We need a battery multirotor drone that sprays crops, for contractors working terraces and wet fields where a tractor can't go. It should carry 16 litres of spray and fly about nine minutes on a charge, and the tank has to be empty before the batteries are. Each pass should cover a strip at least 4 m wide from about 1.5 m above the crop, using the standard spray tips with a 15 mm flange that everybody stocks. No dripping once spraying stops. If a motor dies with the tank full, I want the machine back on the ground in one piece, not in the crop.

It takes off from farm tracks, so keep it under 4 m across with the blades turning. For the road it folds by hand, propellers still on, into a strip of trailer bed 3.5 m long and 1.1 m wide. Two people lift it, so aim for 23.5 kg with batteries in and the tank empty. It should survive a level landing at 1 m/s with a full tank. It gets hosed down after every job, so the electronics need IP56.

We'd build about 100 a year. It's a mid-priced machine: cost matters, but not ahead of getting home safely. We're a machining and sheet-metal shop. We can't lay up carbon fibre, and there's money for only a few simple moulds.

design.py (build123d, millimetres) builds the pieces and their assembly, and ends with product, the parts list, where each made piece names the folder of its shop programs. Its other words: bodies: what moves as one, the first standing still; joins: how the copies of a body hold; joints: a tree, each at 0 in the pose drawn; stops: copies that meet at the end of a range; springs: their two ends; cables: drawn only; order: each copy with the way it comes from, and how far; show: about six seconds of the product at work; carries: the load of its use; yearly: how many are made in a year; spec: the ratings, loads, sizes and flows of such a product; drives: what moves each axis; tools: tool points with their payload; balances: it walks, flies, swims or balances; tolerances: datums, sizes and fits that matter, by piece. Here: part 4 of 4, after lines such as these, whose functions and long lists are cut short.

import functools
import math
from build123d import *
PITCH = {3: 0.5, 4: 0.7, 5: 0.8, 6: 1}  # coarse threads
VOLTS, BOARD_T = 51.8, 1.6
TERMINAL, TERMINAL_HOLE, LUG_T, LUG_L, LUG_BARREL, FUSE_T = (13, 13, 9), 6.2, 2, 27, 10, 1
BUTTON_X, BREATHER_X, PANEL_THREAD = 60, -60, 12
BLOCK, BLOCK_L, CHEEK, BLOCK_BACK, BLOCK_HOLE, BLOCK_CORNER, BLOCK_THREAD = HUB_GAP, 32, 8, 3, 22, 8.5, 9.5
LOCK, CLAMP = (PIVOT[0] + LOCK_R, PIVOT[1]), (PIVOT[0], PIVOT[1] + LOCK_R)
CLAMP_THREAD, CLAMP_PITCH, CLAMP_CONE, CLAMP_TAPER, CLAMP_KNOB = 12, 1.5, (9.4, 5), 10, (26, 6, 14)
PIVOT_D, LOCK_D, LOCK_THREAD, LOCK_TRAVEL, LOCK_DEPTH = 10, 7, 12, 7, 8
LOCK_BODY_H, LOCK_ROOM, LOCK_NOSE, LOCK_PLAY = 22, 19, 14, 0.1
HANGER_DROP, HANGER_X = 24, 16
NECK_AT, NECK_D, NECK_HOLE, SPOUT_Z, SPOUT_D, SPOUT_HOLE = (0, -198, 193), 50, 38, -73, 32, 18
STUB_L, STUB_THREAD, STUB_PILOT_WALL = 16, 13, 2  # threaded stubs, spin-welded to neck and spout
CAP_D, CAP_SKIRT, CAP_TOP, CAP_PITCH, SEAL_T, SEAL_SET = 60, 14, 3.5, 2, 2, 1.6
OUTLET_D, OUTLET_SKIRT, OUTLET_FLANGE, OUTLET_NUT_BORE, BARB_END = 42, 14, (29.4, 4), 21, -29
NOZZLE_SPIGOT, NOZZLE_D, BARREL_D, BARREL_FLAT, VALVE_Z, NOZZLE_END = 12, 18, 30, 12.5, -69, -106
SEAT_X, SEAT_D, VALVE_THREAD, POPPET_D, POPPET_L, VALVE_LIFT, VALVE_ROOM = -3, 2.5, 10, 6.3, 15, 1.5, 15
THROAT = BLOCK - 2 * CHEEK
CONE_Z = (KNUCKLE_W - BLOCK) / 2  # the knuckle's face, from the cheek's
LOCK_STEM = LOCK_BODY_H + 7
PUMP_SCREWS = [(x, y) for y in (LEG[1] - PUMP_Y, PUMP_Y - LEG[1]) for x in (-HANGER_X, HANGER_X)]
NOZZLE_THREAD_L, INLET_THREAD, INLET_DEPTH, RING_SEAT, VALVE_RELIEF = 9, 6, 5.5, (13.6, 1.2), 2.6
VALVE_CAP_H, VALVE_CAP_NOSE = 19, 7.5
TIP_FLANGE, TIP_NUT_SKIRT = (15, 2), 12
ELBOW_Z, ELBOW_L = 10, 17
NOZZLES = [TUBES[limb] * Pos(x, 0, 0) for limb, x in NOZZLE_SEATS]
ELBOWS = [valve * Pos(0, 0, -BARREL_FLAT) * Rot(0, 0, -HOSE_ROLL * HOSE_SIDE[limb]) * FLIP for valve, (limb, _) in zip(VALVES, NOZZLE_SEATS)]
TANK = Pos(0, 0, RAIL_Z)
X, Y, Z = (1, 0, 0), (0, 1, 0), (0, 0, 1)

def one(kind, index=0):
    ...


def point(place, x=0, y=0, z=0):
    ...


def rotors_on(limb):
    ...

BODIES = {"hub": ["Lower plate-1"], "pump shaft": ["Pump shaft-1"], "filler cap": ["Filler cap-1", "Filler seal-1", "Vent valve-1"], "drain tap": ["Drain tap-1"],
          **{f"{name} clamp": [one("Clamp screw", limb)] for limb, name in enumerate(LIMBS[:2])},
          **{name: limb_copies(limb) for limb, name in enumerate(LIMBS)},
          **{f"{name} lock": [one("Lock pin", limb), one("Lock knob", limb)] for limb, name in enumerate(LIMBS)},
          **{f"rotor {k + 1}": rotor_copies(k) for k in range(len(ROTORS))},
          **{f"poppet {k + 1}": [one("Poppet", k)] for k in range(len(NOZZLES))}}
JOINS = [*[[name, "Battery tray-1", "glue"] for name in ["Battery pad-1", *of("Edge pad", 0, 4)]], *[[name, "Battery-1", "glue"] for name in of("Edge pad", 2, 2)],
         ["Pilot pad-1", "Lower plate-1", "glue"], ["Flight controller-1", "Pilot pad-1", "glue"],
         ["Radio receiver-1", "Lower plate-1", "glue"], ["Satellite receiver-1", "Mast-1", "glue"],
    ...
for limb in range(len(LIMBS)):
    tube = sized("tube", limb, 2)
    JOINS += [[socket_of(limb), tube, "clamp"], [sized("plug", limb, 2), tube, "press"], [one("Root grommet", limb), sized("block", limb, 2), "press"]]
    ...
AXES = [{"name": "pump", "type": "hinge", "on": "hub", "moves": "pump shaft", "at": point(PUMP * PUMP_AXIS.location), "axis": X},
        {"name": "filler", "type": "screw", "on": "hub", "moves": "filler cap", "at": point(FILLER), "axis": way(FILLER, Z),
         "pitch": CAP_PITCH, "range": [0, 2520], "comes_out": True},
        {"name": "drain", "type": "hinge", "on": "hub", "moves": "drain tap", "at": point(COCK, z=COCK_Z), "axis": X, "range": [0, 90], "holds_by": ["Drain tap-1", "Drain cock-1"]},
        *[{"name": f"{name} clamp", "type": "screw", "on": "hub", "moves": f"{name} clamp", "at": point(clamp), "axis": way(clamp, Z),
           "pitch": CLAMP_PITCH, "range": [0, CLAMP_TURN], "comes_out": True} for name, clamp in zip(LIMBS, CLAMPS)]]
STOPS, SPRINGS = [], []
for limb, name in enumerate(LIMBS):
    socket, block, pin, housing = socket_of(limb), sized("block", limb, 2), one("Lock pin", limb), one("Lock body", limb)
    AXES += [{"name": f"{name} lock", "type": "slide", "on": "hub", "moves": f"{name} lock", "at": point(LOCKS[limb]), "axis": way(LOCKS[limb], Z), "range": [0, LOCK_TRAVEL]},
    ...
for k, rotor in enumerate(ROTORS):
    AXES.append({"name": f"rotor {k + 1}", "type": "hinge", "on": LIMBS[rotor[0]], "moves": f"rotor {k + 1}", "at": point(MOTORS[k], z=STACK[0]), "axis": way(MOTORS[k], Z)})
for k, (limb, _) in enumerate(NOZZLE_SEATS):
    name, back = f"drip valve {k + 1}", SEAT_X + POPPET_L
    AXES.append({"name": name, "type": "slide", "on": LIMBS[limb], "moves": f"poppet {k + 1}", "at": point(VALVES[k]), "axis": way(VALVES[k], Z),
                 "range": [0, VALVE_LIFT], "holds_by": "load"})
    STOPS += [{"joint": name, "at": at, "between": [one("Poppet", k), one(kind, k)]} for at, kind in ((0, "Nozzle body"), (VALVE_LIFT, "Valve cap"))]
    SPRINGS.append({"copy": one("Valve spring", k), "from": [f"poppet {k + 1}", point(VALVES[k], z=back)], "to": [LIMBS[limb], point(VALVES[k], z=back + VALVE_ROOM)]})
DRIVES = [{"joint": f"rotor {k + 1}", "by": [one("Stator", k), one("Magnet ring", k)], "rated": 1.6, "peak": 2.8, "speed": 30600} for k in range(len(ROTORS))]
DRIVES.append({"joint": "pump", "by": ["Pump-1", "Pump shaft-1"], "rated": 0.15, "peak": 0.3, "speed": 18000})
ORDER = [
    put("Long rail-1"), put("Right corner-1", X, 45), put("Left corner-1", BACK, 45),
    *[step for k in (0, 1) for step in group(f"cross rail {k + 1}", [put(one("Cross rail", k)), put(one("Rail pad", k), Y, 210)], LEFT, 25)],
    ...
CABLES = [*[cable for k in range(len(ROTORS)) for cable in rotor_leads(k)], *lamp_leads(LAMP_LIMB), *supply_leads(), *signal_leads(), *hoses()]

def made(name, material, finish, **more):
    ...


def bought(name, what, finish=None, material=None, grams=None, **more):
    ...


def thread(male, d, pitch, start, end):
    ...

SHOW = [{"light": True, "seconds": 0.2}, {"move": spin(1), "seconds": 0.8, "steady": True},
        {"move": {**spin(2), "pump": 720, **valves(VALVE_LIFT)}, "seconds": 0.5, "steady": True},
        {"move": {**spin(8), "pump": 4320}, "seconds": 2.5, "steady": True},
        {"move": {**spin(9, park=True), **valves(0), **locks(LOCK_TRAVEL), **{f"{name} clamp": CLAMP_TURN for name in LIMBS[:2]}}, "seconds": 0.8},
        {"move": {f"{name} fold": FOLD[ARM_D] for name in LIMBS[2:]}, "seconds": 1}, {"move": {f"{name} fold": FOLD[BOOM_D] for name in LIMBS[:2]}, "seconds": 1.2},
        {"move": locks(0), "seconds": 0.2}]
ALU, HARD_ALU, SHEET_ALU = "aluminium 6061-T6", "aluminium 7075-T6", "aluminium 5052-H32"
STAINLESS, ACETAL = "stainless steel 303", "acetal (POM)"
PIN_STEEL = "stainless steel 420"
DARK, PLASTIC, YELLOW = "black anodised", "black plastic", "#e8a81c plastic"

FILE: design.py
LOCK_SEAT = [thread(False, LOCK_THREAD, 1, (LOCK[0], BLOCK / 2, LOCK[1]), (LOCK[0], THROAT / 2, LOCK[1]))]
CLAMP_NUT = [thread(False, CLAMP_THREAD, CLAMP_PITCH, (CLAMP[0], -BLOCK / 2, CLAMP[1]), (CLAMP[0], -THROAT / 2, CLAMP[1]))]
MOTOR_NAME = "frameless outrunner motor 6215, 24 slots, 28 poles, 130 rpm/V, 52 V 38 A"
PUMP_NAME = "diaphragm pump with brushless motor and controller, 44 to 61 V 60 W, 5 L/min, 3.5 bar, IP67"
COCK_NAME = "quarter-turn drain cock, 6 mm bore, with a 10 mm stem and barb"
# Every screw without a lock nut, and each lock body and knob, goes in with thread locker, which the joins leave out
SCREWS = {"ISO7380 M3x8": ["Power board screw", "Stop board screw", "Socket screw", "Post screw", "Driver screw", "Leg socket screw"], "ISO7380 M3x10": ["Pod screw"],
          "ISO7380 M4x8": ["Key screw"], "ISO7380 M4x10": ["Block screw", "End screw", "Pump screw"], "ISO7380 M4x16": ["Propeller screw"],
          "ISO7380 M4x30": ["Rail bolt"], "ISO7380 M4x35": ["Leg bolt"], "ISO7380 M4x40": ["Hanger screw"], "ISO7380 M5x12 with thread lock": ["Pivot screw"], "ISO7380 M6x10": ["Terminal screw"],
          "ISO4762 M3x20": ["Manifold screw"], "ISO4762 M3x25": ["Nozzle screw"], "ISO4762 M3x35": ["Tee screw"],
          "ISO4762 M4x16": ["Pinch screw"], "ISO4762 M4x20": ["Saddle screw"], "ISO4762 M4x30": ["Motor screw"],
          "ISO10511 M3": ["Nozzle nut", "Tee nut"], "ISO10511 M4": ["Rail nut", "Leg nut"],
          "ISO2338 5x10": ["Block dowel"], "ISO4035 M10x1": ["Mast nut"], "ISO4035 M6x0.75": ["Aerial nut"]}

PIECES = [
    *[made(name, HARD_ALU, DARK) for name in ("Lower plate", "Upper plate", "Boom tube", "Arm tube")],
    *[made(name, SHEET_ALU, DARK) for name in ("Side wall", "Nose wall", "Tail wall", "Battery tray", "Pump plate")],
    *[made(name, ALU, DARK) for name in ("Boom socket", "Arm socket", "Boom mount", "Arm mount", "Boom cap", "Arm cap", "Motor base", "Motor bell",
                                         "Leg", "Leg socket", "Long rail", "Cross rail")],
    made("Boom block", ALU, DARK, threads=LOCK_SEAT + CLAMP_NUT), made("Arm block", ALU, DARK, threads=LOCK_SEAT),
    made("Clamp screw", STAINLESS, "stainless steel", threads=[thread(True, CLAMP_THREAD, CLAMP_PITCH, (0, 0, CONE_Z + 0.5), (0, 0, CLAMP_KNOB[1] - 3))]),
    made("Clamp seat", "phosphor bronze", "bronze"),
    *[made(name, "foam", "black foam") for name in ("Hatch gasket", "Battery pad", "Edge pad", "Tank pad", "Pilot pad")],
    *[made(name, "PA12", PLASTIC) for name in ("Boom clamp", "Arm clamp", "Tee clamp", "Right corner", "Left corner", "Hanger")],
    made("Boom pod", "ASA", PLASTIC), made("Arm pod", "ASA", PLASTIC), made("Lamp pod", "ASA", "#d8283c plastic", folder="arm_pod"),
    made("Pivot pin", PIN_STEEL, "stainless steel"),
    *[made(name, STAINLESS, "stainless steel") for name in ("Motor shaft", "Bearing spacer", "End washer")],
    *[made(name, "stainless steel 304", "stainless steel") for name in ("Lock spring", "Valve spring")],
    *[made(name, "rubber FKM", "black rubber") for name in ("Filler seal", "Outlet seal", "Tip seal")],
    made("Post", ALU, "red anodised"), made("Propeller cap", ALU, "aluminium"), made("Mast", ALU, DARK),
    made("Lock body", ALU, DARK, threads=[thread(True, LOCK_THREAD, 1, (0, 0, -2), (0, 0, 0.3 - CHEEK))]),
    made("Lock pin", STAINLESS, "stainless steel", threads=[thread(True, 4, PITCH[4], (0, 0, LOCK_BODY_H), (0, 0, LOCK_STEM))]),
    made("Lock knob", ALU, "aluminium", threads=[thread(False, 4, PITCH[4], (0, 0, 0), (0, 0, 10))]),
    made("Cable bush", "PA6", PLASTIC), made("Heat pad", "silicone", "grey rubber"), made("Rail pad", "rubber EPDM", "black rubber"),
    *[made(name, "FR4", "green plastic") for name in ("Driver board", "Power board", "Stop board")],
    made("Tank", "HDPE", YELLOW),
    *[made(name, "HDPE", YELLOW, threads=[thread(True, d, CAP_PITCH, (0, 0, 0), (0, 0, -STUB_THREAD))]) for name, d in (("Filler stub", NECK_D), ("Spout stub", SPOUT_D))],
    made("Filler cap", "HDPE", "#77776e plastic", threads=[thread(False, NECK_D, CAP_PITCH, (0, 0, -CAP_SKIRT), (0, 0, -5))]),
    made("Outlet", ACETAL, "white plastic"),
    made("Outlet nut", ACETAL, "white plastic", threads=[thread(False, SPOUT_D, CAP_PITCH, (0, 0, 5), (0, 0, OUTLET_SKIRT))]),
    made("Nozzle body", ACETAL, PLASTIC, threads=[thread(True, NOZZLE_D, 1.5, (0, 0, NOZZLE_END), (0, 0, NOZZLE_END + NOZZLE_THREAD_L)),
                                                  thread(False, VALVE_THREAD, 1, (BARREL_FLAT - VALVE_RELIEF, 0, VALVE_Z), (BARREL_FLAT - 9, 0, VALVE_Z))]),
    made("Valve cap", ACETAL, PLASTIC, threads=[thread(True, VALVE_THREAD, 1, (0, 0, -1.5), (0, 0, -VALVE_CAP_NOSE))]),
    made("Tip nut", ACETAL, PLASTIC, threads=[thread(False, NOZZLE_D, 1.5, (0, 0, 3), (0, 0, TIP_NUT_SKIRT))]),
    made("Poppet", "PTFE", "white plastic"),
    *[bought(name, size, "stainless steel") for size, names in SCREWS.items() for name in names],
    bought("Board standoff", "STANDOFF M3x8"), bought("Manifold nut", "CLINCH M3"), bought("Socket nut", "CLINCH M3"),
    bought("Outer ring", "BEARING 698"), bought("Inner ring", "BEARING 698"),  # 698-2RS C3: sealed, and with the wider clearance, as both rings are pressed; drawn as two rings
    bought("Valve ring", "ORING 10x1.5", material="rubber FKM"), bought("Cup ring", "ORING 66x1", material="rubber FKM"), bought("Lamp", "LED 5", "red plastic"),
    *[bought(f"Propeller {hand}", f"carbon propeller 22 x 12 inch, {hand}, balanced", PLASTIC, "plastic", 62) for hand in ("ccw", "cw")],
    bought("Pivot bush", "wrapped plain bearing 10 x 12 x 10, PTFE-lined bronze", "bronze", "phosphor bronze", 2.6), bought("Pivot washer", "large washer 5.3 x 15 x 1.2", "stainless steel", "stainless steel 304", 1.4),
    bought("Fold liner", "bell-mouth cable bush for a 21 mm hole", PLASTIC, "PA6", 2.5),
    bought("Phase pin", "gold-plated bullet pin 3.5 x 25 with collar, 60 A", "brass", "brass", 1.6), bought("Phase socket", "gold-plated bullet socket 3.5 for board mounting, 60 A", "brass", "brass", 1),
    bought("Supply bullet", "bullet connector pair 3.5 mm, 60 A, in heat-shrink sleeve", PLASTIC, "plastic", 2), bought("Throttle plug", "keyed in-line micro connector pair, 2 poles", PLASTIC, "plastic", 0.5),
    *[bought(name, "soft polyurethane potting compound", "black rubber", "rubber", 0.2) for name in ("Lead seal", "Lamp lead seal")],
    *[bought(name, "polyurethane seam sealant, bead 3 x 2", "black rubber", "rubber", grams) for name, grams in (("Side seam", 2.5), ("End seam", 3))],
    bought("Stator", MOTOR_NAME, "copper", "steel", 190),
    bought("Magnet ring", MOTOR_NAME, DARK, "steel", 98),
    bought("Battery", "lithium polymer battery pack 7S 25.9 V 20 Ah 25C with protection, thermistor, balance socket and handle", "#1c1c22 plastic", "plastic", 3050),
    bought("Battery fuse", "bolt-down MIDI fuse 70 V 200 A", PLASTIC, "copper", 5), bought("Driver shim", "nylon washer 3.2 x 6 x 0.8", "white plastic", "PA6", 0.02),
    bought("Strap", "hook-and-loop battery strap 25 x 500", "#301418 fabric", "fabric", 14),
    bought("Battery socket", "anti-spark battery socket, 2 poles, 60 V 200 A, 300 A peak, shrouded pins, flange with gasket", PLASTIC, "plastic", 36),
    bought("Battery terminal", "board terminal M6, 250 A", "brass", "brass", 10, threads=[thread(False, 6, PITCH[6], (0, 0, TERMINAL[2]), (0, 0, 0))]),
    bought("Battery lug", "ring lug M6 for 25 mm2", "copper", "copper", 7),
    bought("Current sensor", "Hall ring current sensor 300 A, 5 V", PLASTIC, "plastic", 24),
    bought("Battery plug", "anti-spark battery plug, 2 poles, 60 V 200 A, 300 A peak, recessed sleeves", PLASTIC, "plastic", 34),
    bought("Arming button", "sealed latching push button 12 mm with ring lamp, 5 V 1 A", PLASTIC, "plastic", 8, threads=[thread(True, PANEL_THREAD, 0.75, (0, 0, 0), (0, 0, -10))]),
    bought("Hub breather", "screw-in membrane vent M12, IP67", PLASTIC, "PA6", 2, threads=[thread(True, PANEL_THREAD, 0.75, (0, 0, 0), (0, 0, -8))]),
    *[bought(name, "panel nut M12x0.75", "brass", "brass", 1, threads=[thread(False, PANEL_THREAD, 0.75, (0, 0, 0), (0, 0, 2.5))]) for name in ("Button nut", "Breather nut")],
    bought("Flight controller", "flight controller with gyros, accelerometers and barometer, 12 outputs, 5 V 2 W", "grey plastic", "plastic", 60),
    bought("Radio receiver", "radio receiver 2.4 GHz with one relay channel, 5 V", PLASTIC, "plastic", 16),
    bought("Satellite receiver", "satellite receiver with compass, 5 V", "white plastic", "plastic", 24),
    bought("Aerial", "whip aerial 2.4 GHz with bulkhead thread", PLASTIC, "plastic", 9, threads=[thread(True, 6, 0.75, (0, 0, 0), (0, 0, -8))]),
    bought("Range finder", "radar height sensor 24 GHz, 5 V, IP67", PLASTIC, "plastic", 55, threads=[thread(False, 4, PITCH[4], (x, 0, 0), (x, 0, -10)) for x in (-HANGER_X, HANGER_X)]),
    bought("Level sensor", "float level sensor, rod 8 x 225, 5 V", PLASTIC, "PP", 22),
    bought("Pump", PUMP_NAME, PLASTIC, "plastic", 318, threads=[thread(False, 4, PITCH[4], (*at, 0), (*at, -10)) for at in PUMP_SCREWS]),
    bought("Pump shaft", PUMP_NAME, "steel", "steel", 70),
    bought("Flow meter", "turbine flow meter 0.3 to 6 L/min, 5 V, with 10.5 mm barbs", PLASTIC, ACETAL, 22), bought("Inlet hose", "polyurethane hose 13 x 10, 28 long", "white rubber", "TPU", 2),
    bought("Manifold", "push-in manifold, one to four, for 8 mm hose", PLASTIC, "PBT-GF30", 34), bought("Hose tee", "push-in Y connector for 8 mm hose", PLASTIC, "PBT-GF30", 12),
    bought("Hose fitting", "push-in swivel elbow M6 for 8 mm hose, with sealing ring", PLASTIC, "PBT-GF30", 5, threads=[thread(True, INLET_THREAD, 1, (0, 0, 0), (0, 0, -4))]),
    bought("Suction hose", "polyurethane hose 13 x 10, 160 long", "white rubber", "TPU", 10), bought("Pressure hose", "polyurethane hose 8 x 6, 10 bar, 200 long", "clear", "TPU", 5),
    bought("Suction clamp", "ear clamp 14.5", "stainless steel", "stainless steel 304", 1.5), bought("Pressure clamp", "ear clamp 9.5", "stainless steel", "stainless steel 304", 1),
    bought("Vent valve", "duckbill air inlet valve for a 5 mm hole", "black rubber", "rubber FKM", 0.4), bought("Sensor bung", "rubber bung 24 for an 8 mm rod", "black rubber", "rubber FKM", 7),
    bought("Spray tip", "flat fan spray tip 110-01, 0.39 L/min at 3 bar", PLASTIC, ACETAL, 1.5),
    bought("Fill screen", "filler basket strainer 34 mm", "white plastic", "PP", 6), bought("Strainer", "thimble strainer 12 x 36 with 24 mm flange, 50 mesh", "stainless steel", "stainless steel 316", 4),
    bought("Roof vent", "push-in tank vent with float shut-off for a 12 mm hole", "black rubber", "rubber FKM", 3), bought("Drain bung", "rubber tank bush 16 for a 10 mm stem", "black rubber", "rubber FKM", 2),
    bought("Drain cock", COCK_NAME, "white plastic", ACETAL, 6), bought("Drain tap", COCK_NAME, "white plastic", ACETAL, 2),
    bought("Boom clip", "hose clip for 30 mm tube and 8 mm hose", PLASTIC, "PA6", 1.5), bought("Arm clip", "hose clip for 25 mm tube and 8 mm hose", PLASTIC, "PA6", 1.3),
    *[bought(name, what, "black rubber", "rubber EPDM", grams) for name, what, grams in (
        ("Phase grommet", "rubber sleeve grommet 6", 0.2), ("Deck grommet", "push-in rubber membrane grommet 16", 1), ("Root grommet", "push-in rubber membrane grommet 22", 1.2),
        ("Boom plug", "vented rubber tube plug 30", 6), ("Arm plug", "vented rubber tube plug 25", 4.5), ("Foot", "rubber buffer ferrule for 20 mm tube", 10))]]

# Plates and blocks are screwed up bare as one hub, and each dowel's hole is drilled and reamed through plate and block in one pass; the set is numbered, and stays together
REAMED_TOGETHER = [["Lower plate", "Arm block"], ["Lower plate", "Boom block"], ["Upper plate", "Boom block"]]

PEAK_THRUST, SPRAY_BAR = 80, 3.5  # newtons a rotor; the pump's working pressure, of which the tips get 2.5 and give 2.1 L/min
FLOWS = [{"of": "water", "bar": SPRAY_BAR, "in": point(ELBOWS[0], 2 - ELBOW_L, 0, ELBOW_Z), "out": point(NOZZLES[0], z=NOZZLE_END - 8),
          "open": {"drip valve 1": VALVE_LIFT}, "shut": {"drip valve 1": 0}, "bore": 1}]

product = {
    "name": "Ten-rotor crop spraying drone",
    "yearly": 100,
    "pieces": {name: piece for entry in PIECES for name, piece in entry.items()},
    "bodies": BODIES,
    "joins": JOINS,
    "joints": AXES,
    "stops": STOPS,
    "springs": SPRINGS,
    "drives": DRIVES,
    "tools": [{"on": "Tank-1", "at": point(TANK, z=90), "payload_kg": 16}],
    "carries": [{"on": ["Tank-1"], "newtons": 160}],
    "balances": True,
    "tolerances": {"together": REAMED_TOGETHER},
    "cables": CABLES,
    "order": ORDER,
    "show": SHOW,
    # IP56 is for the hub and the driver cups, whose boards are varnished too; the motors are open. The membranes of the hub's grommets are drawn open
    "spec": {"grams": 23500, "volts": VOLTS, "watts": 5600, "ip": 56, "run_hours": 0.15, "flows": FLOWS,
             "loads": [{"on": one("Motor base", k), "newtons": PEAK_THRUST, "way": Z} for k in rotors_on(0) + rotors_on(2)] + [{"in": "Nozzle body-1", "bar": SPRAY_BAR}]},
}
